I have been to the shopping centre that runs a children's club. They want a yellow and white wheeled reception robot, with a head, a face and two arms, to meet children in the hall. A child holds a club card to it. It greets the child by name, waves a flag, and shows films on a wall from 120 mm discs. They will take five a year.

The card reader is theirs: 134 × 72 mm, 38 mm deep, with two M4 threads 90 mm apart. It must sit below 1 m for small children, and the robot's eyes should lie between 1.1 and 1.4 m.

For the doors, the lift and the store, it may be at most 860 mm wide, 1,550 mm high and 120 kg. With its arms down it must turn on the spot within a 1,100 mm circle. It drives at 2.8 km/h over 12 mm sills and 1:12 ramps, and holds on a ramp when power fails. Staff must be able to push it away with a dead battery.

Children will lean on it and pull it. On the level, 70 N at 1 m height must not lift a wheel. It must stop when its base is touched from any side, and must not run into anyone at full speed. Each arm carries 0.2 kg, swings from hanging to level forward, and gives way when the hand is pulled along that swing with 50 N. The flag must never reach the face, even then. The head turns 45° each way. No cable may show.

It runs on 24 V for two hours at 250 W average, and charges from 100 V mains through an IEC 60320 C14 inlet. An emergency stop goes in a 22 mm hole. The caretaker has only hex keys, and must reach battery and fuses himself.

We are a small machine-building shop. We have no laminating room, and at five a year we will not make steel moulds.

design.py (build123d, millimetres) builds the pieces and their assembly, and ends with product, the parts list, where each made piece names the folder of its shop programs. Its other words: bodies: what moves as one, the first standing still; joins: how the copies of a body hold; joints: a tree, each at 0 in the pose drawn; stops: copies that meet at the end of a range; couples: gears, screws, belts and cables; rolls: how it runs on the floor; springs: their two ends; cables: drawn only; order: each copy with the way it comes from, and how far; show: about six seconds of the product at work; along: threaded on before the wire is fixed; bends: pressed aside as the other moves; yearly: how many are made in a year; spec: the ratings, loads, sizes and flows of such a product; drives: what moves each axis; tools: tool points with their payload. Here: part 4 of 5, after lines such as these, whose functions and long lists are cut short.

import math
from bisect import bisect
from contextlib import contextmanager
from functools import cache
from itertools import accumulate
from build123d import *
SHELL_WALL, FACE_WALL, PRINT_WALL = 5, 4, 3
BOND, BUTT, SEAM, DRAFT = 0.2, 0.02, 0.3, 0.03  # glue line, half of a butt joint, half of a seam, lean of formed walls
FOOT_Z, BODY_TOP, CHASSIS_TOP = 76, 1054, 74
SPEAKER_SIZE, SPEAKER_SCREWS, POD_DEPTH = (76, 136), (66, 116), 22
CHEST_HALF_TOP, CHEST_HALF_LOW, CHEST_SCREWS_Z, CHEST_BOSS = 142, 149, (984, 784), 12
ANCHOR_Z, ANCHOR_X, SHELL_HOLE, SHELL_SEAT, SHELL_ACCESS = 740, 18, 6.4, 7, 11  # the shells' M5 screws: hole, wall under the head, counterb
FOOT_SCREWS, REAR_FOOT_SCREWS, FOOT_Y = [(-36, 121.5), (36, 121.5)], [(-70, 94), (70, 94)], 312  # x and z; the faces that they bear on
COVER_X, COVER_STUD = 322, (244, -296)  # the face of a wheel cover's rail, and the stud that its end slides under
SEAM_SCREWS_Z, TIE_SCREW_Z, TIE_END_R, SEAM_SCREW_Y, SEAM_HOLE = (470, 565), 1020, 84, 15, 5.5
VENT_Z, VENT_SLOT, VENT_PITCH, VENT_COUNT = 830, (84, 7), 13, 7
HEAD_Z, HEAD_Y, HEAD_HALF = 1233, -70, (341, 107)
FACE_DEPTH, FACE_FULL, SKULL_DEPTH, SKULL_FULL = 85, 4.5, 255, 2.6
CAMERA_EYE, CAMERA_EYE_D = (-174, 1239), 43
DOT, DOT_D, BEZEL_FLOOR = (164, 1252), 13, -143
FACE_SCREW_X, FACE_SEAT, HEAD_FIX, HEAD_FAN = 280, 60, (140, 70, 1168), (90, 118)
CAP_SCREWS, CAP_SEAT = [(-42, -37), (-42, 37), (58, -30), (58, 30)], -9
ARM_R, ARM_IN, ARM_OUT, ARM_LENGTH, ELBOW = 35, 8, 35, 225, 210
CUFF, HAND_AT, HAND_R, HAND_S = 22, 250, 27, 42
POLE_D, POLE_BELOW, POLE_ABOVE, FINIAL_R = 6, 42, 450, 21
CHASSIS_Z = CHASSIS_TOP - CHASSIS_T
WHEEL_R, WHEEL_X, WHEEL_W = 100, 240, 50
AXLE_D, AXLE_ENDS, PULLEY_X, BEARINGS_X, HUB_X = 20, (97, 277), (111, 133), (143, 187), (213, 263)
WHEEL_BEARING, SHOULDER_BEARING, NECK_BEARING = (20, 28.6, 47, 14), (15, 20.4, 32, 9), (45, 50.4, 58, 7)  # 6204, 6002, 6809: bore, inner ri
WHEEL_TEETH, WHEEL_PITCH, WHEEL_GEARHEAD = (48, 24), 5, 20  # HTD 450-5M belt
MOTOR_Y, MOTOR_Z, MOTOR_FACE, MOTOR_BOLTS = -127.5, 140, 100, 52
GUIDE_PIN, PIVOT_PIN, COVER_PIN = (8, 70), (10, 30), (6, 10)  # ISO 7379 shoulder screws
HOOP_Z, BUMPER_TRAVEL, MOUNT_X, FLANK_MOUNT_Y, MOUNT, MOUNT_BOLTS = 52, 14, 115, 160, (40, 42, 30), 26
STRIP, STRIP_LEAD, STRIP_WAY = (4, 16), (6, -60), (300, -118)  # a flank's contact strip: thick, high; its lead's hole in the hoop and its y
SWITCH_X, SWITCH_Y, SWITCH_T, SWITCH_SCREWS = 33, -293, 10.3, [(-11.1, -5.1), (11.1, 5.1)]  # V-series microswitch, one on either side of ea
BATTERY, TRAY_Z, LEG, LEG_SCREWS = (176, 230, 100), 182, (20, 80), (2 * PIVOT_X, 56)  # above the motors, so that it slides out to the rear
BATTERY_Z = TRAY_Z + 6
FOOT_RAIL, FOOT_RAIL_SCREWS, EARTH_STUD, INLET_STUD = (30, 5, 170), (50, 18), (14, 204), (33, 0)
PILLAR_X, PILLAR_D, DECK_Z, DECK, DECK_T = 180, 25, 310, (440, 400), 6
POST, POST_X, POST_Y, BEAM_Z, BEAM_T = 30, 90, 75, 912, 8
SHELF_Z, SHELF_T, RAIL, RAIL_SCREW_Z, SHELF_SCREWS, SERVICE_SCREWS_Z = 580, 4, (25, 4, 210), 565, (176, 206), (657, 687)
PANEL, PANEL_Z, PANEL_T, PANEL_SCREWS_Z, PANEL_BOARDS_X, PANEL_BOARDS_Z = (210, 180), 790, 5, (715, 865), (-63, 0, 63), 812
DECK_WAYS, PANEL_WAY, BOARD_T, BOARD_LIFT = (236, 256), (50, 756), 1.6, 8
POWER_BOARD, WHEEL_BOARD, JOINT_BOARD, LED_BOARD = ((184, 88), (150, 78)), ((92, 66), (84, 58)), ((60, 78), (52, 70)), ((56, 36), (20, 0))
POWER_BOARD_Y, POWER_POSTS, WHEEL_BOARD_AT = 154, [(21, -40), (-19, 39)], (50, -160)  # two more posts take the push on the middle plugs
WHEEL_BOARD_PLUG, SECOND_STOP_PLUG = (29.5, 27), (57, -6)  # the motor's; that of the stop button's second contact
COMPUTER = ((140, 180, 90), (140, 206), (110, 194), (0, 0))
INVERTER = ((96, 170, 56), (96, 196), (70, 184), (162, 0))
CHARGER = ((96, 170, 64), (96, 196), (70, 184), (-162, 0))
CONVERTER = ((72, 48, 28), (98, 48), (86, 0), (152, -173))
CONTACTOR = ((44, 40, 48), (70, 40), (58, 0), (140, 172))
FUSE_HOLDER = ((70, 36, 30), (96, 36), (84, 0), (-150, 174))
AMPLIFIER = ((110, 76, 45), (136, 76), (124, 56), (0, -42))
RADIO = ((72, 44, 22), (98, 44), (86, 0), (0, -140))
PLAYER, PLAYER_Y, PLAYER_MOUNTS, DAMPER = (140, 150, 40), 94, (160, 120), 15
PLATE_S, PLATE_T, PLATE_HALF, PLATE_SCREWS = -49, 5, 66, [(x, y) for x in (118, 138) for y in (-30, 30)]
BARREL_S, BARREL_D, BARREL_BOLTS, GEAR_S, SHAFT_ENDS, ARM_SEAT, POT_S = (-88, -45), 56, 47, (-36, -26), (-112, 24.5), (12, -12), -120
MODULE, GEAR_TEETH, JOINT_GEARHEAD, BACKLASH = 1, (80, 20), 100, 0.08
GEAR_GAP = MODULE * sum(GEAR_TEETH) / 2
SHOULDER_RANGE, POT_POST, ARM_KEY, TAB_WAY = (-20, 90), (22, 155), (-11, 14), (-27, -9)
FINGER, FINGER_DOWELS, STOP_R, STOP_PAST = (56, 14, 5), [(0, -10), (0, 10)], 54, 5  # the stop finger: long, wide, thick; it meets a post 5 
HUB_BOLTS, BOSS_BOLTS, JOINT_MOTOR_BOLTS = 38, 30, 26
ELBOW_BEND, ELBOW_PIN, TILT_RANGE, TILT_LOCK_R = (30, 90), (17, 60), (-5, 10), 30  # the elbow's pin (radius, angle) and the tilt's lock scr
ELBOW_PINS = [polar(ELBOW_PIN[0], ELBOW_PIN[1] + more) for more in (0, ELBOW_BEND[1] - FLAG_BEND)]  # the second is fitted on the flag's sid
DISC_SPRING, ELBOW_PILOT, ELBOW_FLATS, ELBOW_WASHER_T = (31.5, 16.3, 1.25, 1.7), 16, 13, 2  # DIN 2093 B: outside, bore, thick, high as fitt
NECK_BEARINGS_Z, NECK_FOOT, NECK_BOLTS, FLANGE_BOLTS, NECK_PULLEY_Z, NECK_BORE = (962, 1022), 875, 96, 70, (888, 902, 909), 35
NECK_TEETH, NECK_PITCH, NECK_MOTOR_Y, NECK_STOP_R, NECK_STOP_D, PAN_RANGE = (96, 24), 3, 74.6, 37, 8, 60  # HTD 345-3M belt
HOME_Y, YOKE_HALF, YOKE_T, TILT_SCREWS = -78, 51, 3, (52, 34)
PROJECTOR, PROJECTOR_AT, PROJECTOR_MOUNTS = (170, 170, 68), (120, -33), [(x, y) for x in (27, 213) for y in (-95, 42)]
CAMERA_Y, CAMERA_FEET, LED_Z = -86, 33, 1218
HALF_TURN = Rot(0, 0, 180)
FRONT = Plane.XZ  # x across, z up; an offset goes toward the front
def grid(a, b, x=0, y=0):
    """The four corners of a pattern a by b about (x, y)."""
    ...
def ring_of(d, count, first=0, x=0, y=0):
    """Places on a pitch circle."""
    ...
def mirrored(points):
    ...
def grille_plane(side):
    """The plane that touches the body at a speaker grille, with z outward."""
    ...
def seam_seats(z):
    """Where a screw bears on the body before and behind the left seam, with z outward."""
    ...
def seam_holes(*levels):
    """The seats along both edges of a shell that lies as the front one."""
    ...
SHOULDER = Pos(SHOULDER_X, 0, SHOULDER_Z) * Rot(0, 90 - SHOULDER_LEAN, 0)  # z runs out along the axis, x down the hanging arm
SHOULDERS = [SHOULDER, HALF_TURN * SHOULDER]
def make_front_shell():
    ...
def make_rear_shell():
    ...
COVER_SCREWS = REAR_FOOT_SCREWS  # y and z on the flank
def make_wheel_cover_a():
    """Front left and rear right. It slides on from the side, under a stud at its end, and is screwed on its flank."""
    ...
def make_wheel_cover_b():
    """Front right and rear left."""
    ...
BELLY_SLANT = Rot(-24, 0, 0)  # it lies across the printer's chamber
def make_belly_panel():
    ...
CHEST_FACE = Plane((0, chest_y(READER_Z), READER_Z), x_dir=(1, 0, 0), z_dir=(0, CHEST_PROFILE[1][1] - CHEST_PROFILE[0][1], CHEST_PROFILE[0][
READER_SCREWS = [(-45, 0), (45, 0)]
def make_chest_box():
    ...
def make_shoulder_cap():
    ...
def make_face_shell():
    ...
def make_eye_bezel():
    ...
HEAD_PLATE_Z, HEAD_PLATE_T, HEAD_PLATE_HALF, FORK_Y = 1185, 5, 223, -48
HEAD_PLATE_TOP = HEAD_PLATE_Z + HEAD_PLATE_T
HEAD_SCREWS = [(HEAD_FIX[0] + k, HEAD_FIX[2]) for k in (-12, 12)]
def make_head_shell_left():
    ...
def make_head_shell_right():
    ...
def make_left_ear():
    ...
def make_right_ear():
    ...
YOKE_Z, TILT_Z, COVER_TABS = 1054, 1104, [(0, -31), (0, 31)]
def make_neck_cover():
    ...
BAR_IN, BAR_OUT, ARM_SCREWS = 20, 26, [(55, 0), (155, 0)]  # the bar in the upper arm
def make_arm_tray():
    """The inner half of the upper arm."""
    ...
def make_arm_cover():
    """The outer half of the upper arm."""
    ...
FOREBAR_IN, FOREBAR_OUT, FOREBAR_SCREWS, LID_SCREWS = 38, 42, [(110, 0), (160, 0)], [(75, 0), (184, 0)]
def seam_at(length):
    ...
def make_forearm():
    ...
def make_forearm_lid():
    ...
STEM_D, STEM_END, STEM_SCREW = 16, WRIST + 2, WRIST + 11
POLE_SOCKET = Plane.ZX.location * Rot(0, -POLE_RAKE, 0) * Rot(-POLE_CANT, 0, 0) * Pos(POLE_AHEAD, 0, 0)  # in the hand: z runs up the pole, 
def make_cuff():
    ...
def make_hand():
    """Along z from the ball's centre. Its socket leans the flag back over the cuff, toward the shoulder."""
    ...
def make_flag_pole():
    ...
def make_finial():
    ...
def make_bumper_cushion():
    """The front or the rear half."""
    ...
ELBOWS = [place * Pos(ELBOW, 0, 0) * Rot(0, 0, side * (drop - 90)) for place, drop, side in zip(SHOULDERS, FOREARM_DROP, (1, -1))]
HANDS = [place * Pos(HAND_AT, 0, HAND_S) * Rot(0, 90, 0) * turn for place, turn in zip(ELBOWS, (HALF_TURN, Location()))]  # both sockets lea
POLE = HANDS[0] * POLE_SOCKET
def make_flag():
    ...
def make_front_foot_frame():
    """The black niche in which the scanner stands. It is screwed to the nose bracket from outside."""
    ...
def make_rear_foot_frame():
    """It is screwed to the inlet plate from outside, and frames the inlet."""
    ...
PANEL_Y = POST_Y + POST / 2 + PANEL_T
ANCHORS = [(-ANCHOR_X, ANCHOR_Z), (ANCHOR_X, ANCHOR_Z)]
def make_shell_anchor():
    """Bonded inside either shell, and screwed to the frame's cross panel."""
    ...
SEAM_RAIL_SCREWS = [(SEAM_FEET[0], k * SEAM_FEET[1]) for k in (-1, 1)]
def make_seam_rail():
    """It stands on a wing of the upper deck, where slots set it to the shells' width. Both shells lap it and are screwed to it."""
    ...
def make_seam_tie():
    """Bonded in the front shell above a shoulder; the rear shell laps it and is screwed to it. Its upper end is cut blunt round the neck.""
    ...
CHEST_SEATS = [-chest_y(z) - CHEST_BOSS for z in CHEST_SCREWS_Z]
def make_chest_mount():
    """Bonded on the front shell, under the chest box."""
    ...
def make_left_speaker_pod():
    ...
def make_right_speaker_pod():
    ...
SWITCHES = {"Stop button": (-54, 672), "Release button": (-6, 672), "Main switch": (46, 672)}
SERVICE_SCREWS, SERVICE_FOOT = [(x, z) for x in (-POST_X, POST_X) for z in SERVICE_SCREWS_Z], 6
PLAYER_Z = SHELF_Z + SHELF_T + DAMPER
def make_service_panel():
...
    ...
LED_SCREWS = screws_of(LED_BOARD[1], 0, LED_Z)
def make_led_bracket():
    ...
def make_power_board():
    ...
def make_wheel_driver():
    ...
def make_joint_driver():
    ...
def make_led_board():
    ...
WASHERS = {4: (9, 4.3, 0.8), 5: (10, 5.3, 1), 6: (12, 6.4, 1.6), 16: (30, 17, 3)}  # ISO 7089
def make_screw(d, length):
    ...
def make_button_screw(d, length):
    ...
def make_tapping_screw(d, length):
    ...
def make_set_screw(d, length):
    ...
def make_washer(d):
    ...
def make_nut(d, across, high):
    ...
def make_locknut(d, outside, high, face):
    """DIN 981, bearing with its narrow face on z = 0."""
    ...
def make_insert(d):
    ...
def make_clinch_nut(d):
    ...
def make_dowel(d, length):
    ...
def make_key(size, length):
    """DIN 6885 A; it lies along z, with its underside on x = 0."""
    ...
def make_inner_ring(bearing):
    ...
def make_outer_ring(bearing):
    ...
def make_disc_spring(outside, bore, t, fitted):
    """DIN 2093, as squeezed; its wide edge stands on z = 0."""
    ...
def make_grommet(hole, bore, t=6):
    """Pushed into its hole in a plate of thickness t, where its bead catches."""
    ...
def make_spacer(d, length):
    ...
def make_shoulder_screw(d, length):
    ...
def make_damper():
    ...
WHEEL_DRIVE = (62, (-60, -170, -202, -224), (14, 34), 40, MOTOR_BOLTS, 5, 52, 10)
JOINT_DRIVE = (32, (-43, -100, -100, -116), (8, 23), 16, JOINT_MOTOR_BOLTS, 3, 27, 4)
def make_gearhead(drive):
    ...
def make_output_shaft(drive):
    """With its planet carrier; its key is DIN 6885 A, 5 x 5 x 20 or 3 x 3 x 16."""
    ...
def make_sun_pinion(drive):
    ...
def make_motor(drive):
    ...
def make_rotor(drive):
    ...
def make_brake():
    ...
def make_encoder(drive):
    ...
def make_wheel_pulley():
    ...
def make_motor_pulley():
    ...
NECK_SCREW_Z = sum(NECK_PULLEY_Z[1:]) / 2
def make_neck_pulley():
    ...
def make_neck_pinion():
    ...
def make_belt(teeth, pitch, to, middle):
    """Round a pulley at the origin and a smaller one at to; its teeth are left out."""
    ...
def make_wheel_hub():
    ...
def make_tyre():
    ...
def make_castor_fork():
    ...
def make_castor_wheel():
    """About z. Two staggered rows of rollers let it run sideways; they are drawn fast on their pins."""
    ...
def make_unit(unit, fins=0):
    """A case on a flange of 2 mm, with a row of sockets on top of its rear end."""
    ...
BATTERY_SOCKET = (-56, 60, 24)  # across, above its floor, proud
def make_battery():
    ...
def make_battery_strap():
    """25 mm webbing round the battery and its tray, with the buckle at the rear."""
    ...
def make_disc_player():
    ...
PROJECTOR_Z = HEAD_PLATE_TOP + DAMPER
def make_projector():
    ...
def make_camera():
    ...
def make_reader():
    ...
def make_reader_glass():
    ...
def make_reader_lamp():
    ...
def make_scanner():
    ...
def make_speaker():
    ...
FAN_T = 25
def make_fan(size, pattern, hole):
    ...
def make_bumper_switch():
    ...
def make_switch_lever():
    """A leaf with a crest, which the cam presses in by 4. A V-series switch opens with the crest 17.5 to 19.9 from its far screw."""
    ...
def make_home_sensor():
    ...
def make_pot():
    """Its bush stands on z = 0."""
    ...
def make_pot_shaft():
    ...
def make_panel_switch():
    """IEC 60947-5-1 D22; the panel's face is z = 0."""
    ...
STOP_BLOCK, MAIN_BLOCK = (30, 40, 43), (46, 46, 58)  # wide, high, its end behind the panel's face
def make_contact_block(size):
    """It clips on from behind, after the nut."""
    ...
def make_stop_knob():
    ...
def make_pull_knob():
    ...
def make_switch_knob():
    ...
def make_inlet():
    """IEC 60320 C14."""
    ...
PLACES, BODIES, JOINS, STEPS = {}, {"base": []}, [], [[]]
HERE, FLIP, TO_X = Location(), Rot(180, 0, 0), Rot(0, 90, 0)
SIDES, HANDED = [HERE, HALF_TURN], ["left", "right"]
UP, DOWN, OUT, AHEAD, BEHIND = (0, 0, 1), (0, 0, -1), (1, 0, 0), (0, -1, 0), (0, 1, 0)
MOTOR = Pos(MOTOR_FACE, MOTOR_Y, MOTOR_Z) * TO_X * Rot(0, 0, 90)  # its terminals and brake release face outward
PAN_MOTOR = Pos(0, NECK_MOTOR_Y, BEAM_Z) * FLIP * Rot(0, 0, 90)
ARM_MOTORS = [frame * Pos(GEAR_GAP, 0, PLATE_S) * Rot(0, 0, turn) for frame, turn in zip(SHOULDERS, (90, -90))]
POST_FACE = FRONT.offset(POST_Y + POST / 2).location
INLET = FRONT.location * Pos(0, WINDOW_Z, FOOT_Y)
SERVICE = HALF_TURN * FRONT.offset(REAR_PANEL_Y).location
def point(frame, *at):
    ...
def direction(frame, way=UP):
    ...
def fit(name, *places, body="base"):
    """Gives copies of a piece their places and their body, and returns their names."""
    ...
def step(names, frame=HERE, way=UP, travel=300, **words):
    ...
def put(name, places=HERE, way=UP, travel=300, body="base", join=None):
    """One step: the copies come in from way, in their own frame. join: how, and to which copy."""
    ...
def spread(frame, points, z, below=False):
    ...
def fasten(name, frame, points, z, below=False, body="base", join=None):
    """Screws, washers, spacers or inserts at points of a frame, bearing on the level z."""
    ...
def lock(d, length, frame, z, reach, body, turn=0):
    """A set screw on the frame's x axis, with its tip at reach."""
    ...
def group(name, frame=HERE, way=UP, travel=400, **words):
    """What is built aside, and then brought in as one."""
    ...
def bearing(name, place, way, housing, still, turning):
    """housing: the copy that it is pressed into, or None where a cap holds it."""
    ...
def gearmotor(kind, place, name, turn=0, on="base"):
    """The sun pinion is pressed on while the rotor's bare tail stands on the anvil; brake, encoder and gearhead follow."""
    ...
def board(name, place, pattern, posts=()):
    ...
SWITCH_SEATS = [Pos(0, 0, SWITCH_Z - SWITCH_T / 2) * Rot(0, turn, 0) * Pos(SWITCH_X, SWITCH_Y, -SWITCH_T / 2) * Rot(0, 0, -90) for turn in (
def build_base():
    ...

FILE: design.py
DECK_UNITS = {"Computer": COMPUTER, "Inverter": INVERTER, "Charger": CHARGER, "Converter": CONVERTER, "Contactor": CONTACTOR, "Fuse holder": FUSE_HOLDER}
SHELF_UNITS = {"Amplifier": AMPLIFIER, "Radio": RADIO}


def mount_units(units, floor, screw):
    for name, unit in units.items():
        put(name, Pos(*unit[3], floor), UP, 700)
    fasten(screw, HERE, unit_screws(*units.values()), floor + 2)


def build_frame():
    with group("lower deck", travel=700):
        put("Lower deck")
        fasten("Grommet 36x30", HERE, grid(*DECK_WAYS), DECK_Z)
        put("Frame post", spread(HERE, POSTS, 0))
        fasten("Screw M8x25", HERE, POSTS, DECK_Z, True)
        mount_units(DECK_UNITS, DECK_TOP, "Screw M4x8")
        board("Power board", Pos(0, POWER_BOARD_Y, DECK_TOP), POWER_BOARD[1], POWER_POSTS)
        for at in mirrored([WHEEL_BOARD_AT]):
            board("Wheel driver", Pos(*at, DECK_TOP), WHEEL_BOARD[1])
    fasten("Screw M8x20", HERE, PILLARS, DECK_TOP)
    for side in SIDES:
        put("Shelf rail", side * Pos(0, -POST_Y - POST / 2, SHELF_Z) * FLIP, BEHIND)
        fasten("Screw M5x30", side * POST_FACE, mirrored([(POST_X, RAIL_SCREW_Z)]), RAIL[1])
    with group("upper deck"):
        put("Upper deck")
        mount_units(SHELF_UNITS, SHELF_TOP, "Screw M4x6")
        mounts = grid(*PLAYER_MOUNTS, 0, PLAYER_Y)
        fasten("Damper", HERE, mounts, SHELF_TOP)
        put("Disc player", Pos(0, PLAYER_Y, PLAYER_Z))
        fasten("Screw M4x6", HERE, mounts, PLAYER_Z + 2)
    fasten("Screw M4x8", HERE, grid(*SHELF_SCREWS), SHELF_TOP)
    for side, hand in zip(SIDES, HANDED):
        with group(f"{hand} seam rail", side, OUT):
            rail = put("Seam rail", side)
            for seat in (seat for z in SEAM_SCREWS_Z for seat in seam_seats(z)):
                fasten("Insert M4", side * seat, [(0, 0)], -SHELL_WALL - SEAM, join=("press", rail))
    fasten("Washer M4", HERE, both_ways(SEAM_RAIL_SCREWS), SHELF_TOP + SHELL_SEAT)
    fasten("Screw M4x14", HERE, both_ways(SEAM_RAIL_SCREWS), SHELF_TOP + SHELL_SEAT + WASHERS[4][2])
    with group("driver panel", way=AHEAD):
        put("Driver panel", POST_FACE)
        for x in PANEL_BOARDS_X:
            board("Joint driver", POST_FACE * Pos(x, PANEL_BOARDS_Z, PANEL_T), JOINT_BOARD[1])
    with group("fan panel", way=BEHIND):
        put("Fan panel", HALF_TURN * POST_FACE)
        put("Body fan", HALF_TURN * POST_FACE * Pos(0, VENT_Z, PANEL_T))
        fasten("Screw M4x30", HALF_TURN * POST_FACE, FAN_SCREWS, PANEL_T + FAN_T)
    for side in SIDES:
        fasten("Screw M5x30", side * POST_FACE, PANEL_SCREWS, PANEL_T)
    with group("service panel", way=BEHIND):
        put("Service panel", HALF_TURN)
        for name, at in SWITCHES.items():
            step(fit(name, SERVICE * Pos(at)) + fit(f"{name} knob", SERVICE * Pos(at)), SERVICE)
            fasten("Switch nut", SERVICE, [at], -PRINT_WALL, True)
            put(f"{name} block", SERVICE * Pos(at), DOWN, 150)
    put("Screw M5x30", spread(HALF_TURN * POST_FACE, SERVICE_SCREWS, SERVICE_FOOT), UP, 150)


def build_neck():
    low, _, hub = NECK_PULLEY_Z
    with group("beam with neck"):
        put("Shoulder beam")
        housing = put("Neck housing")
        fasten("Screw M5x14", HERE, ring_of(NECK_BOLTS, 4, 45), BEAM_TOP + 6)
        rings = [bearing("Neck bearing", Pos(0, 0, NECK_BEARINGS_Z[0]), DOWN, housing, "base", "neck")]
        put("Neck spacer", Pos(0, 0, NECK_BEARINGS_Z[0] + NECK_BEARING[3]), body="neck")
        rings += [bearing("Neck bearing", Pos(0, 0, NECK_BEARINGS_Z[1]), UP, housing, "base", "neck")]
        put("Neck tube", body="neck", join=("press", *rings))
        put("Neck spacer", Pos(0, 0, hub), DOWN, body="neck")
        with group("neck pulley", way=DOWN):
            put("Pan stop pin", Pos(0, -NECK_STOP_R, low + 0.5), body="neck", join=("press", put("Neck pulley", body="neck")))
        put("Home vane", Pos(0, 0, low - 1), DOWN, body="neck")
        fasten("Neck locknut", HERE, [(0, 0)], low - 1, True, "neck")
        lock(4, 6, HERE, NECK_SCREW_Z, NECK_BEARING[0] / 2, "neck")
        with group("pan motor", way=DOWN):
            put("Neck motor plate")
            gearmotor("Joint", PAN_MOTOR, "neck", -90)
            fasten("Screw M3x8", PAN_MOTOR, ring_of(JOINT_MOTOR_BOLTS, 4, 45), 3)
            put("Neck pinion", Pos(0, NECK_MOTOR_Y), DOWN, body="neck drive")
            lock(4, 5, Pos(0, NECK_MOTOR_Y), NECK_SCREW_Z, JOINT_DRIVE[2][0] / 2, "neck drive", 180)
        step(fit("Neck belt", HERE), in_place="wound")
        fasten("Washer M4", HERE, NECK_MOTOR_SCREWS, BEAM_Z - 3, True)
        fasten("Screw M4x10", HERE, NECK_MOTOR_SCREWS, BEAM_Z - 3 - WASHERS[4][2], True)
        fasten("Spacer M3x20", HERE, HOME_SCREWS, BEAM_Z, True)
        put("Home sensor", Pos(0, HOME_Y, BEAM_Z - 25), AHEAD, 100)
        fasten("Screw M3x14", HERE, HOME_SCREWS, BEAM_Z - 30, True)
        put("Yoke", body="neck")
        fasten("Button screw M5x10", HERE, ring_of(FLANGE_BOLTS, 6), YOKE_Z + YOKE_T, body="neck")
    fasten("Screw M8x25", HERE, POSTS, BEAM_TOP)


def build_shoulder(side, motor, hand, sign):
    frame, arm = side * SHOULDER, f"{hand} arm"
    at = lambda s: frame * Pos(0, 0, s)
    half_tooth, face = 180 / GEAR_TEETH[1], PLATE_S + PLATE_T
    with group(f"{hand} shoulder", side, OUT):
        housing = put("Shoulder housing", frame)
        rings = [bearing("Shoulder bearing", at(BARREL_S[1] - SHOULDER_BEARING[3]), UP, housing, "base", arm)]
        put("Shoulder spacer", frame, DOWN, body=arm)
        rings += [bearing("Shoulder bearing", at(BARREL_S[0]), DOWN, housing, "base", arm)]
        put("Shoulder plate", frame)
        fasten("Screw M4x12", frame, ring_of(BARREL_BOLTS, 4, 45), face)
        put("Shoulder shaft", frame, body=arm, join=("press", *rings))
        fasten("Shoulder locknut", frame, [(0, 0)], BARREL_S[0], True, arm)
        fasten("Spacer M4x30", frame, POT_POSTS, BARREL_S[0], True)
        with group(f"{hand} potentiometer", frame, DOWN):
            put("Pot plate", frame)
            step(fit("Potentiometer", at(POT_S)) + fit("Potentiometer shaft", at(POT_S), body=arm), frame, DOWN)
            fasten("Potentiometer nut", frame, [(0, 0)], POT_S + 2)
        fasten("Screw M4x8", frame, POT_POSTS, POT_S, True)
        lock(3, 3, frame, POT_SCREW_S, 2.99, arm)
        gearmotor("Joint", motor, arm, half_tooth - 90 * sign)
        fasten("Screw M3x10", motor, ring_of(JOINT_MOTOR_BOLTS, 4, 45), PLATE_T)
        pinion = frame * Pos(GEAR_GAP, 0, 0) * Rot(0, 0, half_tooth)
        put("Shoulder pinion", pinion, body=f"{arm} drive")
        lock(3, 5, pinion, PINION_SCREW_S, JOINT_DRIVE[2][0] / 2, f"{arm} drive", 180)
        with group(f"{hand} lined gear", frame):
            gear = put("Shoulder gear", frame, body=arm)
            for s, way in ((GEAR_S[0] - 2, DOWN), (GEAR_S[1], UP)):
                put("Clutch disc", at(s), way, body=arm, join=("glue", gear))
        for name, s in (("Thrust washer", 2), ("Clutch spring", 5), ("Shoulder locknut", 6.7)):
            put(name, at(GEAR_S[1] + s), body=arm)
        put("Key 4x25", frame * Pos(ARM_SEAT[0] / 2 - 2, 0, ARM_KEY[0]), OUT, 100, arm)
        step(fit("Stop finger", at(ARM_SEAT[1]) if sign > 0 else at(HUB_START) * FLIP, body=arm), frame)
        put("Stop post", spread(frame, STOP_PINS, 0))
        fasten("Screw M8x20", frame, STOP_PINS, PLATE_S, True)
        fasten("Spacer M4x35", frame, CAP_SCREWS, face)
    fasten("Screw M5x12", side, PLATE_SCREWS, BEAM_TOP + PLATE_T)


def build_covers():
    for side, other, hand in zip(SIDES, SIDES[::-1], HANDED):
        with group(f"{hand} wheel cover", side, OUT):
            front = put("Wheel cover A", side)
            put("Wheel cover B", other, AHEAD, join=("glue", front))
        fasten("Button screw M5x12", side * Plane.YZ.location, COVER_SCREWS, COVER_X + SHELL_SEAT)
    for frame in SHOULDERS:
        shoulder_cap = put("Shoulder cap", frame)
        fasten("Button screw M4x12", frame, CAP_SCREWS, CAP_SEAT + 4)
        put("Felt ring", frame, join=("glue", shoulder_cap))


def build_shell(side, end):
    """What the front and the rear shell share."""
    shell = put(f"{end} shell", side)
    put(f"{end} foot frame", side, BEHIND, join=("glue", shell))
    put("Shell anchor", side, BEHIND, join=("glue", shell))
    return shell


def screw_seams(side, *levels):
    for seat in seam_holes(*levels):
        fasten("Button screw M4x12", side * seat.location, [(0, 0)], 0)


def build_front():
    with group("front shell", way=AHEAD, travel=600):
        shell = build_shell(HERE, "Front")
        for side, hand, seat in zip(SIDES, HANDED, seam_seats(TIE_SCREW_Z)[::-1]):
            with group(f"{hand} seam tie", way=BEHIND):
                tie = put("Seam tie", side, join=("glue", shell))
                fasten("Insert M4", side * seat, [(0, 0)], -SHELL_WALL - SEAM, join=("press", tie))
        put("Belly panel", BELLY_SLANT.inverse(), direction(BELLY_SLANT, AHEAD), join=("glue", shell))
        mount = put("Chest mount", HERE, AHEAD, join=("glue", shell))
        for z, seat in zip(CHEST_SCREWS_Z, CHEST_SEATS):
            fasten("Insert M4", FRONT.location, [(0, z)], seat, join=("press", mount))
        for sign, hand in zip((1, -1), HANDED):
            grille = grille_plane(sign).location
            with group(f"{hand} speaker", grille, DOWN, 200):
                put(f"{hand.title()} speaker pod", grille, join=("glue", shell))
                put("Speaker", grille * Pos(0, 0, -POD_DEPTH), DOWN)
                fasten("Tapping screw 2.9x9.5", grille, grid(*SPEAKER_SCREWS), -POD_DEPTH - 2, True)
    fasten("Pane screw", FRONT.location, FOOT_SCREWS, FOOT_Y + SHELL_SEAT)
    put("Button screw M5x12", spread(FRONT.location, ANCHORS, PANEL_Y + SHELL_SEAT), UP, 150)
    screw_seams(HERE, *SEAM_SCREWS_Z)
    with group("chest box", way=AHEAD):
        put("Chest box")
        step([fit(name, CHEST_FACE.location)[0] for name in ("Code reader", "Reader glass", "Reader lamp")], CHEST_FACE.location)
        fasten("Screw M4x10", CHEST_FACE.location, READER_SCREWS, -PRINT_WALL, True)
    for z, seat in zip(CHEST_SCREWS_Z, CHEST_SEATS):
        fasten("Button screw M4x12", FRONT.location, [(0, z)], seat + 6)


def build_rear():
    """Last on and first off: the shell carries no lead, and ten screws from outside open the way to the battery and the fuses."""
    back = HALF_TURN * FRONT.location
    battery = put("Battery", Pos(0, 0, BATTERY_Z), BEHIND, 500)
    strap = step(fit("Battery strap", HERE), in_place="tied")[0]
    JOINS.extend([strap, other, "tie"] for other in (battery, "Battery tray-1"))
    with group("rear shell", way=BEHIND, travel=500):
        build_shell(HALF_TURN, "Rear")
    put("Button screw M5x12", spread(back, ANCHORS, PANEL_Y + SHELL_SEAT) + spread(back, REAR_FOOT_SCREWS, FOOT_Y + SHELL_SEAT), UP, 150)
    screw_seams(HALF_TURN, *SEAM_SCREWS_Z, TIE_SCREW_Z)


def build_arm(frame, elbow, wrist, hand):
    arm, forearm, right = f"{hand} arm", f"{hand} forearm", hand == "right"
    seat = frame * Pos(ELBOW, 0) * Rot(0, 0, -2 * ELBOW_PIN[1] * right)  # on the right, the boss is turned by one screw and the bar lies on its back
    with group(f"{hand} upper arm", frame):
        put("Arm bar", frame, body=arm)
        hub = put("Arm hub", frame, DOWN, body=arm)
        fasten("Hub dowel", frame, FINGER_DOWELS, HUB_START + HUB_DOWEL[2], True, arm, ("press", hub))
        fasten("Screw M4x12", frame, ring_of(HUB_BOLTS, 4, 45), BAR_OUT, body=arm)
        boss = put("Elbow boss", seat, body=arm)
        fasten("Elbow stop pin", seat, ELBOW_PINS[:1] if right else ELBOW_PINS, BAR_OUT, body=arm, join=("glue", boss))
        fasten("Screw M4x14", frame, ring_of(BOSS_BOLTS, 3, 0, ELBOW), BAR_IN, True, arm)
        with group(f"{hand} arm tray", frame, DOWN):
            fasten("Insert M4", frame, ARM_SCREWS, BAR_IN, body=arm, join=("press", put("Arm tray", frame, body=arm)))
    fasten("Shaft washer", frame, [(0, 0)], HUB_END, body=arm)
    fasten("Button screw M6x16", frame, [(0, 0)], HUB_END + 3, body=arm)
    put("Arm cover", frame, body=arm)
    fasten("Button screw M4x16", frame, ARM_SCREWS, BAR_OUT + 5, body=arm)
    put("Elbow disc", seat * Pos(0, 0, BOSS_TOP), body=arm, join=("glue", boss))
    with group(f"{hand} forearm", frame):
        shell = put("Forearm", elbow, body=forearm)
        fasten("Insert M4", elbow, FOREBAR_SCREWS, FOREBAR_IN, body=forearm, join=("press", shell))
        step(fit("Forearm bar", elbow * Pos(0, 0, FOREBAR_IN + FOREBAR_OUT) * FLIP if right else elbow, body=forearm), elbow)
        fasten("Screw M4x10", elbow, FOREBAR_SCREWS, FOREBAR_OUT, body=forearm)
        put("Cuff", elbow, OUT, body=forearm, join=("glue", shell))
        put("Hand", wrist, body=forearm)
        fasten("Screw M4x25", elbow, [(STEM_SCREW, 0)], HAND_S - 18, True, forearm)
    fasten("Elbow washer", seat, [(0, 0)], FOREBAR_OUT, body=arm)
    for on_its_back in (FLIP, HERE):
        step(fit("Elbow spring", seat * Pos(0, 0, BOSS_PILOT - DISC_SPRING[3]) * on_its_back, body=arm), seat, travel=45)
    fasten("Elbow cap", seat, [(0, 0)], BOSS_PILOT, body=arm)
    fasten("Button screw M6x16", seat, [(0, 0)], BOSS_PILOT + ELBOW_WASHER_T, body=arm)
    put("Forearm lid", elbow, body=forearm)
    for at in LID_SCREWS:
        fasten("Tapping screw 2.9x13", elbow, [at], seam_at(at[0]) + 1, body=forearm)


TILT_PINS = [side * Pos(0, 0, TILT_Z) * TO_X for side in SIDES]


def build_head():
    """Built on the neck: each tilt bracket goes in by itself, and the head's leads are plugged before the shells close."""
    put("Neck cover", body="neck")
    put("Screw M4x16", spread(HERE, COVER_TABS, YOKE_Z + 8), UP, 120, "neck")
    for side, pin, hand in zip(SIDES, TILT_PINS, HANDED):
        with group(f"{hand} tilt bracket", path=[point(side, -3, 0, 0), [0, 0, 200]]):
            bracket = put("Tilt bracket", side, body="head")
            for d, x in ((6, 0), (5, TILT_LOCK_R)):
                fasten(f"Clinch nut M{d}", pin, [(x, 0)], TILT_HALF - YOKE_T, True, "head", ("press", bracket))
            fasten("Clinch nut M5", side, grid(*TILT_SCREWS)[2:], HEAD_PLATE_Z - YOKE_T, True, "head", ("press", bracket))
            fasten("Tilt disc", pin, [(0, 0)], TILT_HALF, False, "head", ("glue", bracket))
        for name, s in (("Tilt spring", 0), ("Washer M6", 0.8), ("Button screw M6x16", 2.4)):
            fasten(name, pin, [(0, 0)], YOKE_HALF + s, body="head")
        for name, s in (("Washer M5", 0), ("Button screw M5x12", 1)):
            fasten(name, pin, [(TILT_LOCK_R, 0)], YOKE_HALF + s, body="head")
    with group("head plate"):
        put("Head plate", body="head")
        fasten("Damper", HERE, PROJECTOR_MOUNTS, HEAD_PLATE_TOP, body="head")
        put("Projector", Pos(0, 0, PROJECTOR_Z), body="head")
        fasten("Screw M4x6", HERE, PROJECTOR_MOUNTS, PROJECTOR_Z + 2, body="head")
        with group("camera"):
            put("Camera bracket", body="head")
            put("Camera", Pos(CAMERA_EYE[0], CAMERA_Y, CAMERA_Z), body="head")
            fasten("Button screw M6x8", HERE, [(CAMERA_EYE[0], CAMERA_Y)], CAMERA_Z - 2, True, "head")
        put("LED bracket", body="head")
        fasten("Screw M4x6", HERE, CAMERA_SCREWS, HEAD_PLATE_TOP + 2, body="head")
        fasten("Screw M4x8", HERE, LED_FEET, HEAD_PLATE_TOP + 3, body="head")
        fasten("Spacer M3x8", FRONT.location, LED_SCREWS, -LED_Y, body="head")
        put("LED board", FRONT.location * Pos(0, LED_Z, BOARD_LIFT - LED_Y), body="head")
        fasten("Screw M3x6", FRONT.location, LED_SCREWS, BOARD_LIFT + BOARD_T - LED_Y, body="head")
    fasten("Button screw M5x10", HERE, grid(*TILT_SCREWS), HEAD_PLATE_TOP, body="head")
    for sign, hand in zip((1, -1), HANDED):
        with group(f"{hand} head shell", way=(sign, 0, 0)):
            shell = put(f"{hand.title()} head shell", body="head")
            put(f"{hand.title()} ear", body="head", join=("glue", shell))
            fasten("Insert M4", FRONT.location, [(sign * x, z) for x, z in HEAD_SCREWS], -HEAD_FIX[1], body="head", join=("press", shell))
            fan = FRONT.location * Pos(sign * HEAD_FAN[0], HEAD_Z, -HEAD_FAN[1])
            put("Head fan", fan, body="head")
            fasten("Tapping screw 3.5x32", fan, grid(50, 50), FAN_T, body="head")
    put("Screw M4x10", spread(FRONT.location, mirrored(HEAD_SCREWS), HEAD_PLATE_T - HEAD_FIX[1]), UP, 250, "head")
    with group("face", way=AHEAD):
        face_shell = put("Face", body="head")
        bezel = put("Eye bezel", HERE, BEHIND, body="head", join=("glue", face_shell))
        put("Remote window", FRONT.location * Pos(*DOT, -BEZEL_FLOOR - 2), body="head", join=("glue", bezel))
        put("Camera window", FRONT.location * Pos(*CAMERA_EYE, FACE_DEPTH - HEAD_Y - 5), body="head", join=("glue", face_shell))
        for turn in (0, 180):
            place = Pos(0, 0, HEAD_Z) * Rot(0, turn, 0)
            block = put("Face block", place, BEHIND, body="head", join=("glue", face_shell))
            fasten("Insert M4", place * FRONT.location, [(FACE_SCREW_X, 0)], FACE_SEAT, True, "head", ("press", block))
    put("Screw M4x12", spread(FRONT.location, mirrored([(FACE_SCREW_X, HEAD_Z)]), FACE_SEAT - 6, True), UP, 250, "head")


def build_flag():
    with group("flag", path=[direction(POLE, (0, 0, 100)), [300, 0, 0]]):
        pole = put("Flag pole", POLE, body="left forearm")
        put("Flag", POLE, body="left forearm", join=("glue", pole))
        put("Finial", POLE * Pos(0, 0, POLE_ABOVE), body="left forearm", join=("glue", pole))
    for wrist, hand in zip(HANDS, HANDED):
        lock(4, 20, wrist * POLE_SOCKET, 0, POLE_D / 2, f"{hand} forearm", -90)


build_base()
build_frame()
build_neck()
for frames in zip(SIDES, ARM_MOTORS, HANDED, (1, -1)):
    build_shoulder(*frames)
build_covers()
for frames in zip(SHOULDERS, ELBOWS, HANDS, HANDED):
    build_arm(*frames)
build_head()
build_front()
build_rear()
build_flag()


def copies(name, piece):
    return [place * piece for place in PLACES[name]]


if __name__ == "__main__":
    assembly = Compound(children=[
        *copies("Chassis plate", make_chassis_plate()),  # Chassis plate
        *copies("Chassis rib", make_chassis_rib()),  # Chassis rib
        *copies("Castor spacer", make_castor_spacer()),  # Castor spacer
        *copies("Castor beam", make_castor_beam()),  # Castor beam
        *copies("Castor fork", make_castor_fork()),  # Castor fork
        *copies("Castor wheel", make_castor_wheel()),  # Castor wheel
        *copies("Ballast block", make_ballast_block()),  # Ballast block
        *copies("Guide post", make_guide_post()),  # Guide post
        *copies("Drive cradle", make_drive_cradle()),  # Drive cradle
        *copies("Pivot block", make_pivot_block()),  # Pivot block
        *copies("Pivot pin", make_shoulder_screw(*PIVOT_PIN)),  # Pivot pin
        *copies("Wheel spring", make_wheel_spring()),  # Wheel spring
        *copies("Spring cap", make_spring_cap()),  # Spring cap
        *copies("Axle housing", make_axle_housing()),  # Axle housing
        *copies("Wheel bearing outer ring", make_outer_ring(WHEEL_BEARING)),  # Wheel bearing outer ring
        *copies("Wheel bearing inner ring", make_inner_ring(WHEEL_BEARING)),  # Wheel bearing inner ring
        *copies("Outer spacer", make_outer_spacer()),  # Outer spacer
        *copies("Inner spacer", make_inner_spacer()),  # Inner spacer
        *copies("Bearing cap", make_bearing_cap()),  # Bearing cap
        *copies("Axle", make_axle()),  # Axle
        *copies("Pulley spacer", make_pulley_spacer()),  # Pulley spacer
        *copies("Wheel pulley", make_wheel_pulley()),  # Wheel pulley
        *copies("Wheel hub", make_wheel_hub()),  # Wheel hub
        *copies("Tyre", make_tyre()),  # Tyre
        *copies("Axle nut", make_nut(16, 24, 8)),  # Axle nut
        *copies("Motor bracket", make_motor_bracket()),  # Motor bracket
        *copies("Wheel rotor", make_rotor(WHEEL_DRIVE)),  # Wheel rotor
        *copies("Wheel motor", make_motor(WHEEL_DRIVE)),  # Wheel motor
        *copies("Wheel encoder", make_encoder(WHEEL_DRIVE)),  # Wheel encoder
        *copies("Wheel brake", make_brake()),  # Wheel brake

        *copies("Wheel sun pinion", make_sun_pinion(WHEEL_DRIVE)),  # Wheel sun pinion
        *copies("Wheel gearhead", make_gearhead(WHEEL_DRIVE)),  # Wheel gearhead
        *copies("Wheel output shaft", make_output_shaft(WHEEL_DRIVE)),  # Wheel output shaft
        *copies("Motor pulley", make_motor_pulley()),  # Motor pulley
        *copies("Wheel belt", make_belt(WHEEL_TEETH, WHEEL_PITCH, (WHEEL_R - MOTOR_Z, MOTOR_Y), sum(PULLEY_X) / 2)),  # Wheel belt
        *copies("Belt guard", make_belt_guard()),  # Belt guard
        *copies("Belt pan", make_belt_pan()),  # Belt pan
        *copies("Bumper switch", make_bumper_switch()),  # Bumper switch
        *copies("Switch lever", make_switch_lever()),  # Switch lever
        *copies("Bumper hoop", make_bumper_hoop()),  # Bumper hoop
        *copies("Bumper spring", make_bumper_spring()),  # Bumper spring
        *copies("Bumper mount", make_bumper_mount()),  # Bumper mount
        *copies("Nut plate", make_nut_plate()),  # Nut plate
        *copies("Switch plate", make_switch_plate()),  # Switch plate
        *copies("Guide pin", make_shoulder_screw(*GUIDE_PIN)),  # Guide pin
        *copies("Switch cam", make_switch_cam()),  # Switch cam
        *copies("Contact strip", make_contact_strip()),  # Contact strip
        *copies("Bumper cushion", make_bumper_cushion()),  # Bumper cushion
        *copies("Nose bracket", make_nose_bracket()),  # Nose bracket
        *copies("Scanner bracket", make_scanner_bracket()),  # Scanner bracket
        *copies("Scanner", make_scanner()),  # Scanner
        *copies("Battery leg", make_battery_leg()),  # Battery leg
        *copies("Battery tray", make_battery_tray()),  # Battery tray
        *copies("Battery pad", make_battery_pad()),  # Battery pad
        *copies("Foot rail", make_foot_rail()),  # Foot rail
        *copies("Cover stud", make_shoulder_screw(*COVER_PIN)),  # Cover stud
        *copies("Toothed washer", flat_ring(8, 4.3, WASHERS[4][2])),  # Toothed washer
        *copies("Deck pillar", make_deck_pillar()),  # Deck pillar
        *copies("Lower deck", make_lower_deck()),  # Lower deck
        *copies("Frame post", make_frame_post()),  # Frame post
        *copies("Computer", make_unit(COMPUTER, 15)),  # Computer
        *copies("Inverter", make_unit(INVERTER, 9)),  # Inverter
        *copies("Charger", make_unit(CHARGER, 9)),  # Charger
        *copies("Converter", make_unit(CONVERTER, 7)),  # Converter
        *copies("Contactor", make_unit(CONTACTOR)),  # Contactor
        *copies("Fuse holder", make_unit(FUSE_HOLDER)),  # Fuse holder
        *copies("Power board", make_power_board()),  # Power board
        *copies("Wheel driver", make_wheel_driver()),  # Wheel driver
        *copies("Shelf rail", make_shelf_rail()),  # Shelf rail
        *copies("Upper deck", make_upper_deck()),  # Upper deck
        *copies("Amplifier", make_unit(AMPLIFIER, 11)),  # Amplifier
        *copies("Radio", make_unit(RADIO)),  # Radio
        *copies("Damper", make_damper()),  # Damper
        *copies("Disc player", make_disc_player()),  # Disc player
        *copies("Driver panel", make_driver_panel()),  # Driver panel
        *copies("Joint driver", make_joint_driver()),  # Joint driver
        *copies("Fan panel", make_fan_panel()),  # Fan panel
        *copies("Body fan", make_fan(80, 71.5, 4.5)),  # Body fan
        *copies("Shoulder beam", make_shoulder_beam()),  # Shoulder beam
        *copies("Neck housing", make_neck_housing()),  # Neck housing
        *copies("Neck bearing outer ring", make_outer_ring(NECK_BEARING)),  # Neck bearing outer ring
        *copies("Neck bearing inner ring", make_inner_ring(NECK_BEARING)),  # Neck bearing inner ring
        *copies("Neck spacer", make_neck_spacer()),  # Neck spacer
        *copies("Neck tube", make_neck_tube()),  # Neck tube
        *copies("Neck pulley", make_neck_pulley()),  # Neck pulley
        *copies("Pan stop pin", make_dowel(NECK_STOP_D, 30)),  # Pan stop pin
        *copies("Home vane", make_home_vane()),  # Home vane
        *copies("Neck locknut", make_locknut(45, 65, 10, 56)),  # Neck locknut
        *copies("Neck motor plate", make_neck_motor_plate()),  # Neck motor plate
        *copies("Joint rotor", make_rotor(JOINT_DRIVE)),  # Joint rotor
        *copies("Joint motor", make_motor(JOINT_DRIVE)),  # Joint motor
        *copies("Joint encoder", make_encoder(JOINT_DRIVE)),  # Joint encoder
        *copies("Joint sun pinion", make_sun_pinion(JOINT_DRIVE)),  # Joint sun pinion
        *copies("Joint gearhead", make_gearhead(JOINT_DRIVE)),  # Joint gearhead
        *copies("Joint output shaft", make_output_shaft(JOINT_DRIVE)),  # Joint output shaft
        *copies("Neck pinion", make_neck_pinion()),  # Neck pinion
        *copies("Neck belt", make_belt(NECK_TEETH, NECK_PITCH, (0, NECK_MOTOR_Y), sum(NECK_PULLEY_Z[:2]) / 2)),  # Neck belt
        *copies("Home sensor", make_home_sensor()),  # Home sensor
        *copies("Yoke", make_yoke()),  # Yoke
        *copies("Shoulder housing", make_shoulder_housing()),  # Shoulder housing
        *copies("Shoulder bearing outer ring", make_outer_ring(SHOULDER_BEARING)),  # Shoulder bearing outer ring
        *copies("Shoulder bearing inner ring", make_inner_ring(SHOULDER_BEARING)),  # Shoulder bearing inner ring
        *copies("Shoulder spacer", make_shoulder_spacer()),  # Shoulder spacer
        *copies("Shoulder plate", make_shoulder_plate()),  # Shoulder plate
        *copies("Shoulder shaft", make_shoulder_shaft()),  # Shoulder shaft
        *copies("Shoulder locknut", make_locknut(15, 25, 5, 20)),  # Shoulder locknut
        *copies("Pot plate", make_pot_plate()),  # Pot plate
        *copies("Potentiometer", make_pot()),  # Potentiometer
        *copies("Potentiometer shaft", make_pot_shaft()),  # Potentiometer shaft
        *copies("Potentiometer nut", make_nut(10, 13, 2)),  # Potentiometer nut
        *copies("Shoulder pinion", make_shoulder_pinion()),  # Shoulder pinion
        *copies("Shoulder gear", make_shoulder_gear()),  # Shoulder gear
        *copies("Clutch disc", make_clutch_disc()),  # Clutch disc
        *copies("Thrust washer", make_thrust_washer()),  # Thrust washer
        *copies("Clutch spring", make_disc_spring(*DISC_SPRING)),  # Clutch spring
        *copies("Wheel cover A", make_wheel_cover_a()),  # Wheel cover A
        *copies("Wheel cover B", make_wheel_cover_b()),  # Wheel cover B
        *copies("Shoulder cap", make_shoulder_cap()),  # Shoulder cap
        *copies("Felt ring", make_felt_ring()),  # Felt ring
        *copies("Arm bar", make_arm_bar()),  # Arm bar
        *copies("Stop finger", make_stop_finger()),  # Stop finger
        *copies("Stop post", make_stop_post()),  # Stop post
        *copies("Arm hub", make_arm_hub()),  # Arm hub
        *copies("Hub dowel", make_dowel(*HUB_DOWEL[:2])),  # Hub dowel
        *copies("Elbow boss", make_elbow_boss()),  # Elbow boss
        *copies("Elbow stop pin", make_dowel(4, 16)),  # Elbow stop pin
        *copies("Arm tray", make_arm_tray()),  # Arm tray
        *copies("Shaft washer", flat_ring(17, 6.4, 3)),  # Shaft washer
        *copies("Arm cover", make_arm_cover()),  # Arm cover
        *copies("Elbow disc", make_elbow_disc()),  # Elbow disc
        *copies("Forearm", make_forearm()),  # Forearm
        *copies("Forearm bar", make_forearm_bar()),  # Forearm bar
        *copies("Cuff", make_cuff()),  # Cuff
        *copies("Hand", make_hand()),  # Hand
        *copies("Elbow spring", make_disc_spring(*DISC_SPRING)),  # Elbow spring
        *copies("Elbow washer", make_elbow_washer()),  # Elbow washer
        *copies("Elbow cap", make_elbow_cap()),  # Elbow cap
        *copies("Forearm lid", make_forearm_lid()),  # Forearm lid
        *copies("Neck cover", make_neck_cover()),  # Neck cover
        *copies("Head plate", make_head_plate()),  # Head plate
        *copies("Tilt bracket", make_tilt_bracket()),  # Tilt bracket
        *copies("Tilt disc", make_tilt_disc()),  # Tilt disc
        *copies("Projector", make_projector()),  # Projector
        *copies("Camera bracket", make_camera_bracket()),  # Camera bracket
        *copies("Camera", make_camera()),  # Camera
        *copies("LED bracket", make_led_bracket()),  # LED bracket
        *copies("LED board", make_led_board()),  # LED board
        *copies("Left head shell", make_head_shell_left()),  # Left head shell
        *copies("Left ear", make_left_ear()),  # Left ear
        *copies("Head fan", make_fan(60, 50, 4)),  # Head fan
        *copies("Right head shell", make_head_shell_right()),  # Right head shell
        *copies("Right ear", make_right_ear()),  # Right ear
        *copies("Face", make_face_shell()),  # Face
        *copies("Eye bezel", make_eye_bezel()),  # Eye bezel
        *copies("Remote window", make_remote_window()),  # Remote window
        *copies("Camera window", make_camera_window()),  # Camera window
        *copies("Face block", make_face_block()),  # Face block
        *copies("Tilt spring", make_disc_spring(12.5, 6.2, 0.7, 0.8)),  # Tilt spring
        *copies("Front shell", make_front_shell()),  # Front shell
        *copies("Front foot frame", make_front_foot_frame()),  # Front foot frame
        *copies("Shell anchor", make_shell_anchor()),  # Shell anchor
        *copies("Seam rail", make_seam_rail()),  # Seam rail
        *copies("Seam tie", make_seam_tie()),  # Seam tie
        *copies("Pane screw", make_button_screw(5, 12)),  # Pane screw
        *copies("Belly panel", make_belly_panel()),  # Belly panel
        *copies("Chest mount", make_chest_mount()),  # Chest mount
        *copies("Left speaker pod", make_left_speaker_pod()),  # Left speaker pod
        *copies("Speaker", make_speaker()),  # Speaker
        *copies("Right speaker pod", make_right_speaker_pod()),  # Right speaker pod
        *copies("Chest box", make_chest_box()),  # Chest box
        *copies("Code reader", make_reader()),  # Code reader
        *copies("Reader glass", make_reader_glass()),  # Reader glass
        *copies("Reader lamp", make_reader_lamp()),  # Reader lamp
        *copies("Battery", make_battery()),  # Battery
        *copies("Battery strap", make_battery_strap()),  # Battery strap
        *copies("Rear shell", make_rear_shell()),  # Rear shell
        *copies("Rear foot frame", make_rear_foot_frame()),  # Rear foot frame
        *copies("Inlet plate", make_inlet_plate()),  # Inlet plate
        *copies("Mains inlet", make_inlet()),  # Mains inlet
        *copies("Earth nut", make_nut(4, 7, 3.2)),  # Earth nut
        *copies("Service panel", make_service_panel()),  # Service panel
        *copies("Stop button", make_panel_switch()),  # Stop button
        *copies("Stop button knob", make_stop_knob()),  # Stop button knob
        *copies("Switch nut", make_nut(22, 27, 5)),  # Switch nut
        *copies("Stop button block", make_contact_block(STOP_BLOCK)),  # Stop button block
        *copies("Release button", make_panel_switch()),  # Release button
        *copies("Release button knob", make_pull_knob()),  # Release button knob
        *copies("Release button block", make_contact_block(STOP_BLOCK)),  # Release button block
        *copies("Main switch", make_panel_switch()),  # Main switch
        *copies("Main switch knob", make_switch_knob()),  # Main switch knob
        *copies("Main switch block", make_contact_block(MAIN_BLOCK)),  # Main switch block
        *copies("Flag pole", make_flag_pole()),  # Flag pole
        *copies("Flag", make_flag()),  # Flag
        *copies("Finial", make_finial()),  # Finial
        *copies("Button screw M3x6", make_button_screw(3, 6)),  # Button screw M3x6
        *copies("Button screw M4x10", make_button_screw(4, 10)),  # Button screw M4x10
        *copies("Button screw M4x12", make_button_screw(4, 12)),  # Button screw M4x12
        *copies("Button screw M4x16", make_button_screw(4, 16)),  # Button screw M4x16
        *copies("Button screw M5x10", make_button_screw(5, 10)),  # Button screw M5x10
        *copies("Button screw M5x12", make_button_screw(5, 12)),  # Button screw M5x12
        *copies("Button screw M6x8", make_button_screw(6, 8)),  # Button screw M6x8
        *copies("Button screw M6x16", make_button_screw(6, 16)),  # Button screw M6x16
        *copies("Clinch nut M5", make_clinch_nut(5)),  # Clinch nut M5
        *copies("Clinch nut M6", make_clinch_nut(6)),  # Clinch nut M6
        *copies("Grommet 14x10", make_grommet(14, 10)),  # Grommet 14x10
        *copies("Grommet 36x30", make_grommet(36, 30)),  # Grommet 36x30
        *copies("Insert M4", make_insert(4)),  # Insert M4
        *copies("Key 4x25", make_key(4, 25)),  # Key 4x25
        *copies("Key 6x18", make_key(6, 18)),  # Key 6x18
        *copies("Key 6x40", make_key(6, 40)),  # Key 6x40
        *copies("Screw M3x6", make_screw(3, 6)),  # Screw M3x6
        *copies("Screw M3x8", make_screw(3, 8)),  # Screw M3x8
        *copies("Screw M3x10", make_screw(3, 10)),  # Screw M3x10
        *copies("Screw M3x14", make_screw(3, 14)),  # Screw M3x14
        *copies("Screw M4x6", make_screw(4, 6)),  # Screw M4x6
        *copies("Screw M4x8", make_screw(4, 8)),  # Screw M4x8
        *copies("Screw M4x10", make_screw(4, 10)),  # Screw M4x10
        *copies("Screw M4x12", make_screw(4, 12)),  # Screw M4x12
        *copies("Screw M4x14", make_screw(4, 14)),  # Screw M4x14
        *copies("Screw M4x16", make_screw(4, 16)),  # Screw M4x16
        *copies("Screw M4x25", make_screw(4, 25)),  # Screw M4x25
        *copies("Screw M4x30", make_screw(4, 30)),  # Screw M4x30
        *copies("Screw M5x10", make_screw(5, 10)),  # Screw M5x10
        *copies("Screw M5x12", make_screw(5, 12)),  # Screw M5x12
        *copies("Screw M5x14", make_screw(5, 14)),  # Screw M5x14
        *copies("Screw M5x30", make_screw(5, 30)),  # Screw M5x30
        *copies("Screw M5x35", make_screw(5, 35)),  # Screw M5x35
        *copies("Screw M5x45", make_screw(5, 45)),  # Screw M5x45
        *copies("Screw M6x10", make_screw(6, 10)),  # Screw M6x10
        *copies("Screw M6x16", make_screw(6, 16)),  # Screw M6x16
        *copies("Screw M6x20", make_screw(6, 20)),  # Screw M6x20
        *copies("Screw M6x90", make_screw(6, 90)),  # Screw M6x90
        *copies("Screw M8x20", make_screw(8, 20)),  # Screw M8x20
        *copies("Screw M8x25", make_screw(8, 25)),  # Screw M8x25
        *copies("Set screw M3x3", make_set_screw(3, 3)),  # Set screw M3x3
        *copies("Set screw M3x5", make_set_screw(3, 5)),  # Set screw M3x5
        *copies("Set screw M4x5", make_set_screw(4, 5)),  # Set screw M4x5
        *copies("Set screw M4x6", make_set_screw(4, 6)),  # Set screw M4x6
        *copies("Set screw M4x20", make_set_screw(4, 20)),  # Set screw M4x20
        *copies("Spacer M3x8", make_spacer(3, 8)),  # Spacer M3x8
        *copies("Spacer M3x20", make_spacer(3, 20)),  # Spacer M3x20
        *copies("Spacer M4x30", make_spacer(4, 30)),  # Spacer M4x30
        *copies("Spacer M4x35", make_spacer(4, 35)),  # Spacer M4x35
        *copies("Tapping screw 2.9x9.5", make_tapping_screw(2.9, 9.5)),  # Tapping screw 2.9x9.5
        *copies("Tapping screw 2.9x13", make_tapping_screw(2.9, 13)),  # Tapping screw 2.9x13
        *copies("Tapping screw 3.5x32", make_tapping_screw(3.5, 32)),  # Tapping screw 3.5x32
        *copies("Washer M4", make_washer(4)),  # Washer M4
        *copies("Washer M5", make_washer(5)),  # Washer M5
        *copies("Washer M6", make_washer(6)),  # Washer M6
        *copies("Washer M16", make_washer(16)),  # Washer M16
    ])


# ---------------------------------------------------------------- the harness
CABLES = []
RED, BLACK, GREY, ORANGE, BLUE, EARTH = (f"{colour} rubber" for colour in ("red", "black", "grey", "orange", "blue", "green"))


def cable(d, finish, *route, bend=4):
    """A cable along corners (x, y, z[, body]), which it rounds at so many diameters."""
    corners, bodies = [Vector(*q[:3]) for q in route], [q[3] if len(q) > 3 else "base" for q in route]
    legs = [b - a for a, b in zip(corners, corners[1:])]
    through = [(bodies[0], corners[0], legs[0])]
    for k, (before, after) in enumerate(zip(legs, legs[1:]), 1):
        room = min(before.length * (0.9 if k == 1 else 0.49), after.length * (0.9 if k == len(legs) - 1 else 0.49))
        cut = min(max(bend * d * math.tan(math.radians(before.get_angle(after)) / 2), d), room)
        through += [(bodies[k], corners[k] - before.normalized() * cut, before), (bodies[k], corners[k] + after.normalized() * cut, after)]
    through.append((bodies[-1], corners[-1], legs[-1]))
    CABLES.append({"d": d, "finish": finish, "through": [[body, [round(v, 1) for v in at], [round(v, 3) for v in way.normalized()]] for body, at, way in through]})


def plug(frame, x, y, z, lift, body="base", way=UP):
    """A terminal, and the corner where its cable turns away."""
    return [(*point(frame, x, y, z), body), (*point(frame, *(Vector(x, y, z) + Vector(way) * lift)), body)]


def socket(unit, x, lift):
    (_, d, h), _, _, at = unit
    return plug(Pos(*at, SHELF_TOP if unit in SHELF_UNITS.values() else DECK_TOP), x, d / 2 - 11, h, lift)


def on_board(place):
    return lambda x, y, lift: plug(place, x, y, BOARD_LIFT + BOARD_T, lift)


def deck_way(x, y, dx=0, dy=0, low=DECK_Z - 24, high=DECK_Z + 60):
    """Up through one of the lower deck's four holes."""
    return [(x * DECK_WAYS[0] / 2 + dx, y * DECK_WAYS[1] / 2 + dy, z) for z in (low, high)]


def riser(side, y, low=480, high=690, out=0):
    """Up beside the posts, past the upper deck."""
    return [(side * (POST_X + POST / 2 + 7 + out), y, z) for z in (low, high)]


def lay(d, finish, start, way, end):
    cable(d, finish, *start, *way, *end[::-1])


BUS_IN, BUS_OUT, ENCODER_PLUG = -3, 13.5, -18  # along a board's front edge, from its processor


def chain_plug(power, link, lift, pin=0):
    """The stop chain's plugs: stop button, charger, front bumper, left strip, right strip, rear bumper."""
    return power(-64.75 + 11 * link + 1.25 * pin, -39, lift)


def lay_supply(power):
    inlet, (stop_at, release_at, main_at) = HALF_TURN * INLET, SWITCHES.values()
    battery = lambda dx, lift: plug(Pos(BATTERY_SOCKET[0], BATTERY[1] / 2, BATTERY_Z), dx, BATTERY_SOCKET[2], BATTERY_SOCKET[1], lift, way=BEHIND)
    stop = lambda z, lift: plug(SERVICE, stop_at[0] - STOP_BLOCK[0] / 2, stop_at[1], z, lift, way=(-1, 0, 0))
    main = lambda z, lift: plug(SERVICE, main_at[0] + MAIN_BLOCK[0] / 2, main_at[1], z, lift, way=OUT)
    release = plug(SERVICE, release_at[0], release_at[1] - 12, -STOP_BLOCK[2], 19, way=DOWN)
    lay(5, RED, battery(-8, 22), [(-125, 170, 248), *deck_way(-1, 1, -7, 7, 275, 385)], socket(FUSE_HOLDER, -25, 39))
    lay(5, BLACK, battery(8, 40), [(-111, 179, 254), *deck_way(-1, 1, 7, 7, 282, 378)], socket(FUSE_HOLDER, 5, 32))
    lay(5, RED, socket(FUSE_HOLDER, -5, 100), riser(-1, 136, 520)[:1], main(-40, 43))
    lay(5, RED, main(-50, 51), riser(-1, 126, 500, out=8)[:1], power(-59, 20.2, 90))
    lay(5, BLACK, socket(FUSE_HOLDER, 25, 36), [], power(-59, 13, 56))
    lay(6, RED, socket(FUSE_HOLDER, -15, 76), [], socket(CHARGER, 0, 42))
    lay(3, BLUE, release, riser(-1, 114, 520, 664)[::-1], power(-83.75, 8, 110))
    lay(8, RED, power(0, 35, 80), [], socket(CONTACTOR, -8, 42))
    lay(4, BLUE, power(4.75, -39, 66), [], socket(CONTACTOR, 10, 28))
    for k in (-1, 1):
        lay(3, BLUE, stop(-34 + 3 * k, 43), riser(1, 142 + 3 * k, 490)[:1], chain_plug(power, 0, 130 + 2 * k, k))
    lay(3, BLUE, stop(-26, 43), riser(1, 151, 490)[:1], power(*SECOND_STOP_PLUG, 110))
    lay(3, BLUE, socket(CHARGER, 34, 18), [(-100, 104, 398)], chain_plug(power, 1, 72))
    lay(7, ORANGE, plug(inlet, 4, 0, -20, 88, way=DOWN), [(-125, 204, 215), *deck_way(-1, 1, -7, -7, 225, 432)], socket(CHARGER, -30, 52))
    lay(3, EARTH, plug(inlet, -4, 4, -20, 31, way=DOWN), [], plug(HERE, *EARTH_STUD, CHASSIS_TOP + 4.8, 48))
    lay(3, EARTH, plug(inlet, 8, 4, -20, 16, way=DOWN), [], plug(inlet, *INLET_STUD, -10, 26, way=DOWN))
    lay(5, RED, power(-44, 0, 106), [], socket(COMPUTER, -44, 26))
    lay(6, RED, power(-30, 0, 92), [(118, 125, 418)], socket(INVERTER, -25, 46))
    lay(4, RED, power(-16, 0, 104), [(122, 112, 430), (122, -110, 430)], socket(CONVERTER, -20, 60))


def lay_bumper(power):
    for side, end, link in zip(SIDES, (-1, 1), (2, 5)):
        tab = lambda k, x, lift: plug(side * SWITCH_SEATS[k < 0], x, 15, 5, lift, way=BEHIND)
        lay(3, BLUE, tab(-1, 4, 32), [point(side, k * (SWITCH_X + 47), SWITCH_Y + 52, CHASSIS_Z - 16) for k in (-1, 1)], tab(1, 4, 32))
        for k in (-1, 1):
            corners = ((1.6 * k, CHASSIS_Z - 11), (1.6 * k, 94 + 2 * k), (-140 - 2 * k, 94 + 2 * k), (-140 - 2 * k, 262 + 2 * k))
            rising = [point(side, across, BUMPER_WAY[1], z) for across, z in corners]
            lay(3, BLUE, tab(k, -6, 24), [point(side, k * (SWITCH_X + 39), SWITCH_Y + 45, CHASSIS_Z - 8)] + rising + deck_way(end, 1, 1.6 * k, 0, 262 + 2 * k, 386 + 3 * end + 2 * k), chain_plug(power, link, 60 + 3 * end + 2 * k, k))
    for side, end, link in zip(SIDES, (1, -1), (3, 4)):  # a slack bow lets each strip's lead follow the bumper
        bow = [point(side, *q) for q in ((STRIP_WAY[0] - 12, STRIP_WAY[1] / 2 - 22, 32), (*STRIP_WAY, 32), (*STRIP_WAY, 250))]
        lay(3, BLUE, plug(side, FLANK_IN - 2, STRIP_LEAD[1], HOOP_Z, 22, "bumper", (-1, 0, 0)), [*bow, (end * 205, 160, 272), *deck_way(end, 1, end * 10.5, 0, 272, 404 + 2 * end)], chain_plug(power, link, 78 + 2 * end))


def lay_wheels(power):
    drivers = [on_board(Pos(*at, DECK_TOP)) for at in mirrored([WHEEL_BOARD_AT])[::-1]]  # the left motor's terminals lie on the right, and so does its driver
    lay(5, RED, power(16, 0, 126), [(-50, -110, 452)], drivers[0](-36, 0, 110))
    lay(5, RED, power(30, 0, 116), [], drivers[1](-36, 0, 116))
    lay(4, GREY, socket(COMPUTER, 56, 20), [], power(45 + BUS_IN, -36, 100))
    lay(4, GREY, power(45 + BUS_OUT, -36, 110), [], drivers[1](BUS_OUT, -27, 110))
    lay(4, GREY, drivers[1](BUS_IN, -27, 30), [], drivers[0](BUS_OUT, -27, 30))
    for side, driver, hand, x, brake_plug in zip(SIDES, drivers, HANDED, (-1, 1), (-12, -2)):
        beside = lambda dx, rise: [(x * (118 + dx), x * 186, z) for z in (240 - rise, 166)]  # clear of the battery's way out, and slack for the cradle's swing
        terminal = lambda r, z: plug(side * MOTOR, r, 0, z, 58.5 + r, f"{hand} cradle", (-1, 0, 0))
        for d, finish, at, dx, end, rise in ((5, RED, WHEEL_BOARD_PLUG, -8, (-32, -160), 0), (4, GREY, (ENCODER_PLUG, -27), 8, (-28.8, -215), 16)):
            lay(d, finish, driver(*at, 42 + rise), [*deck_way(x, -1, x * dx, 0, 280 - rise, 368 + rise)[::-1], *beside(dx, rise)], terminal(*end))
        lay(3, BLUE, power(-83.75, brake_plug, 46), [*deck_way(x, 1, -x * 7, -7, 256, 372)[::-1], *beside(0, 8)], terminal(-30, -190))
    return drivers[0]
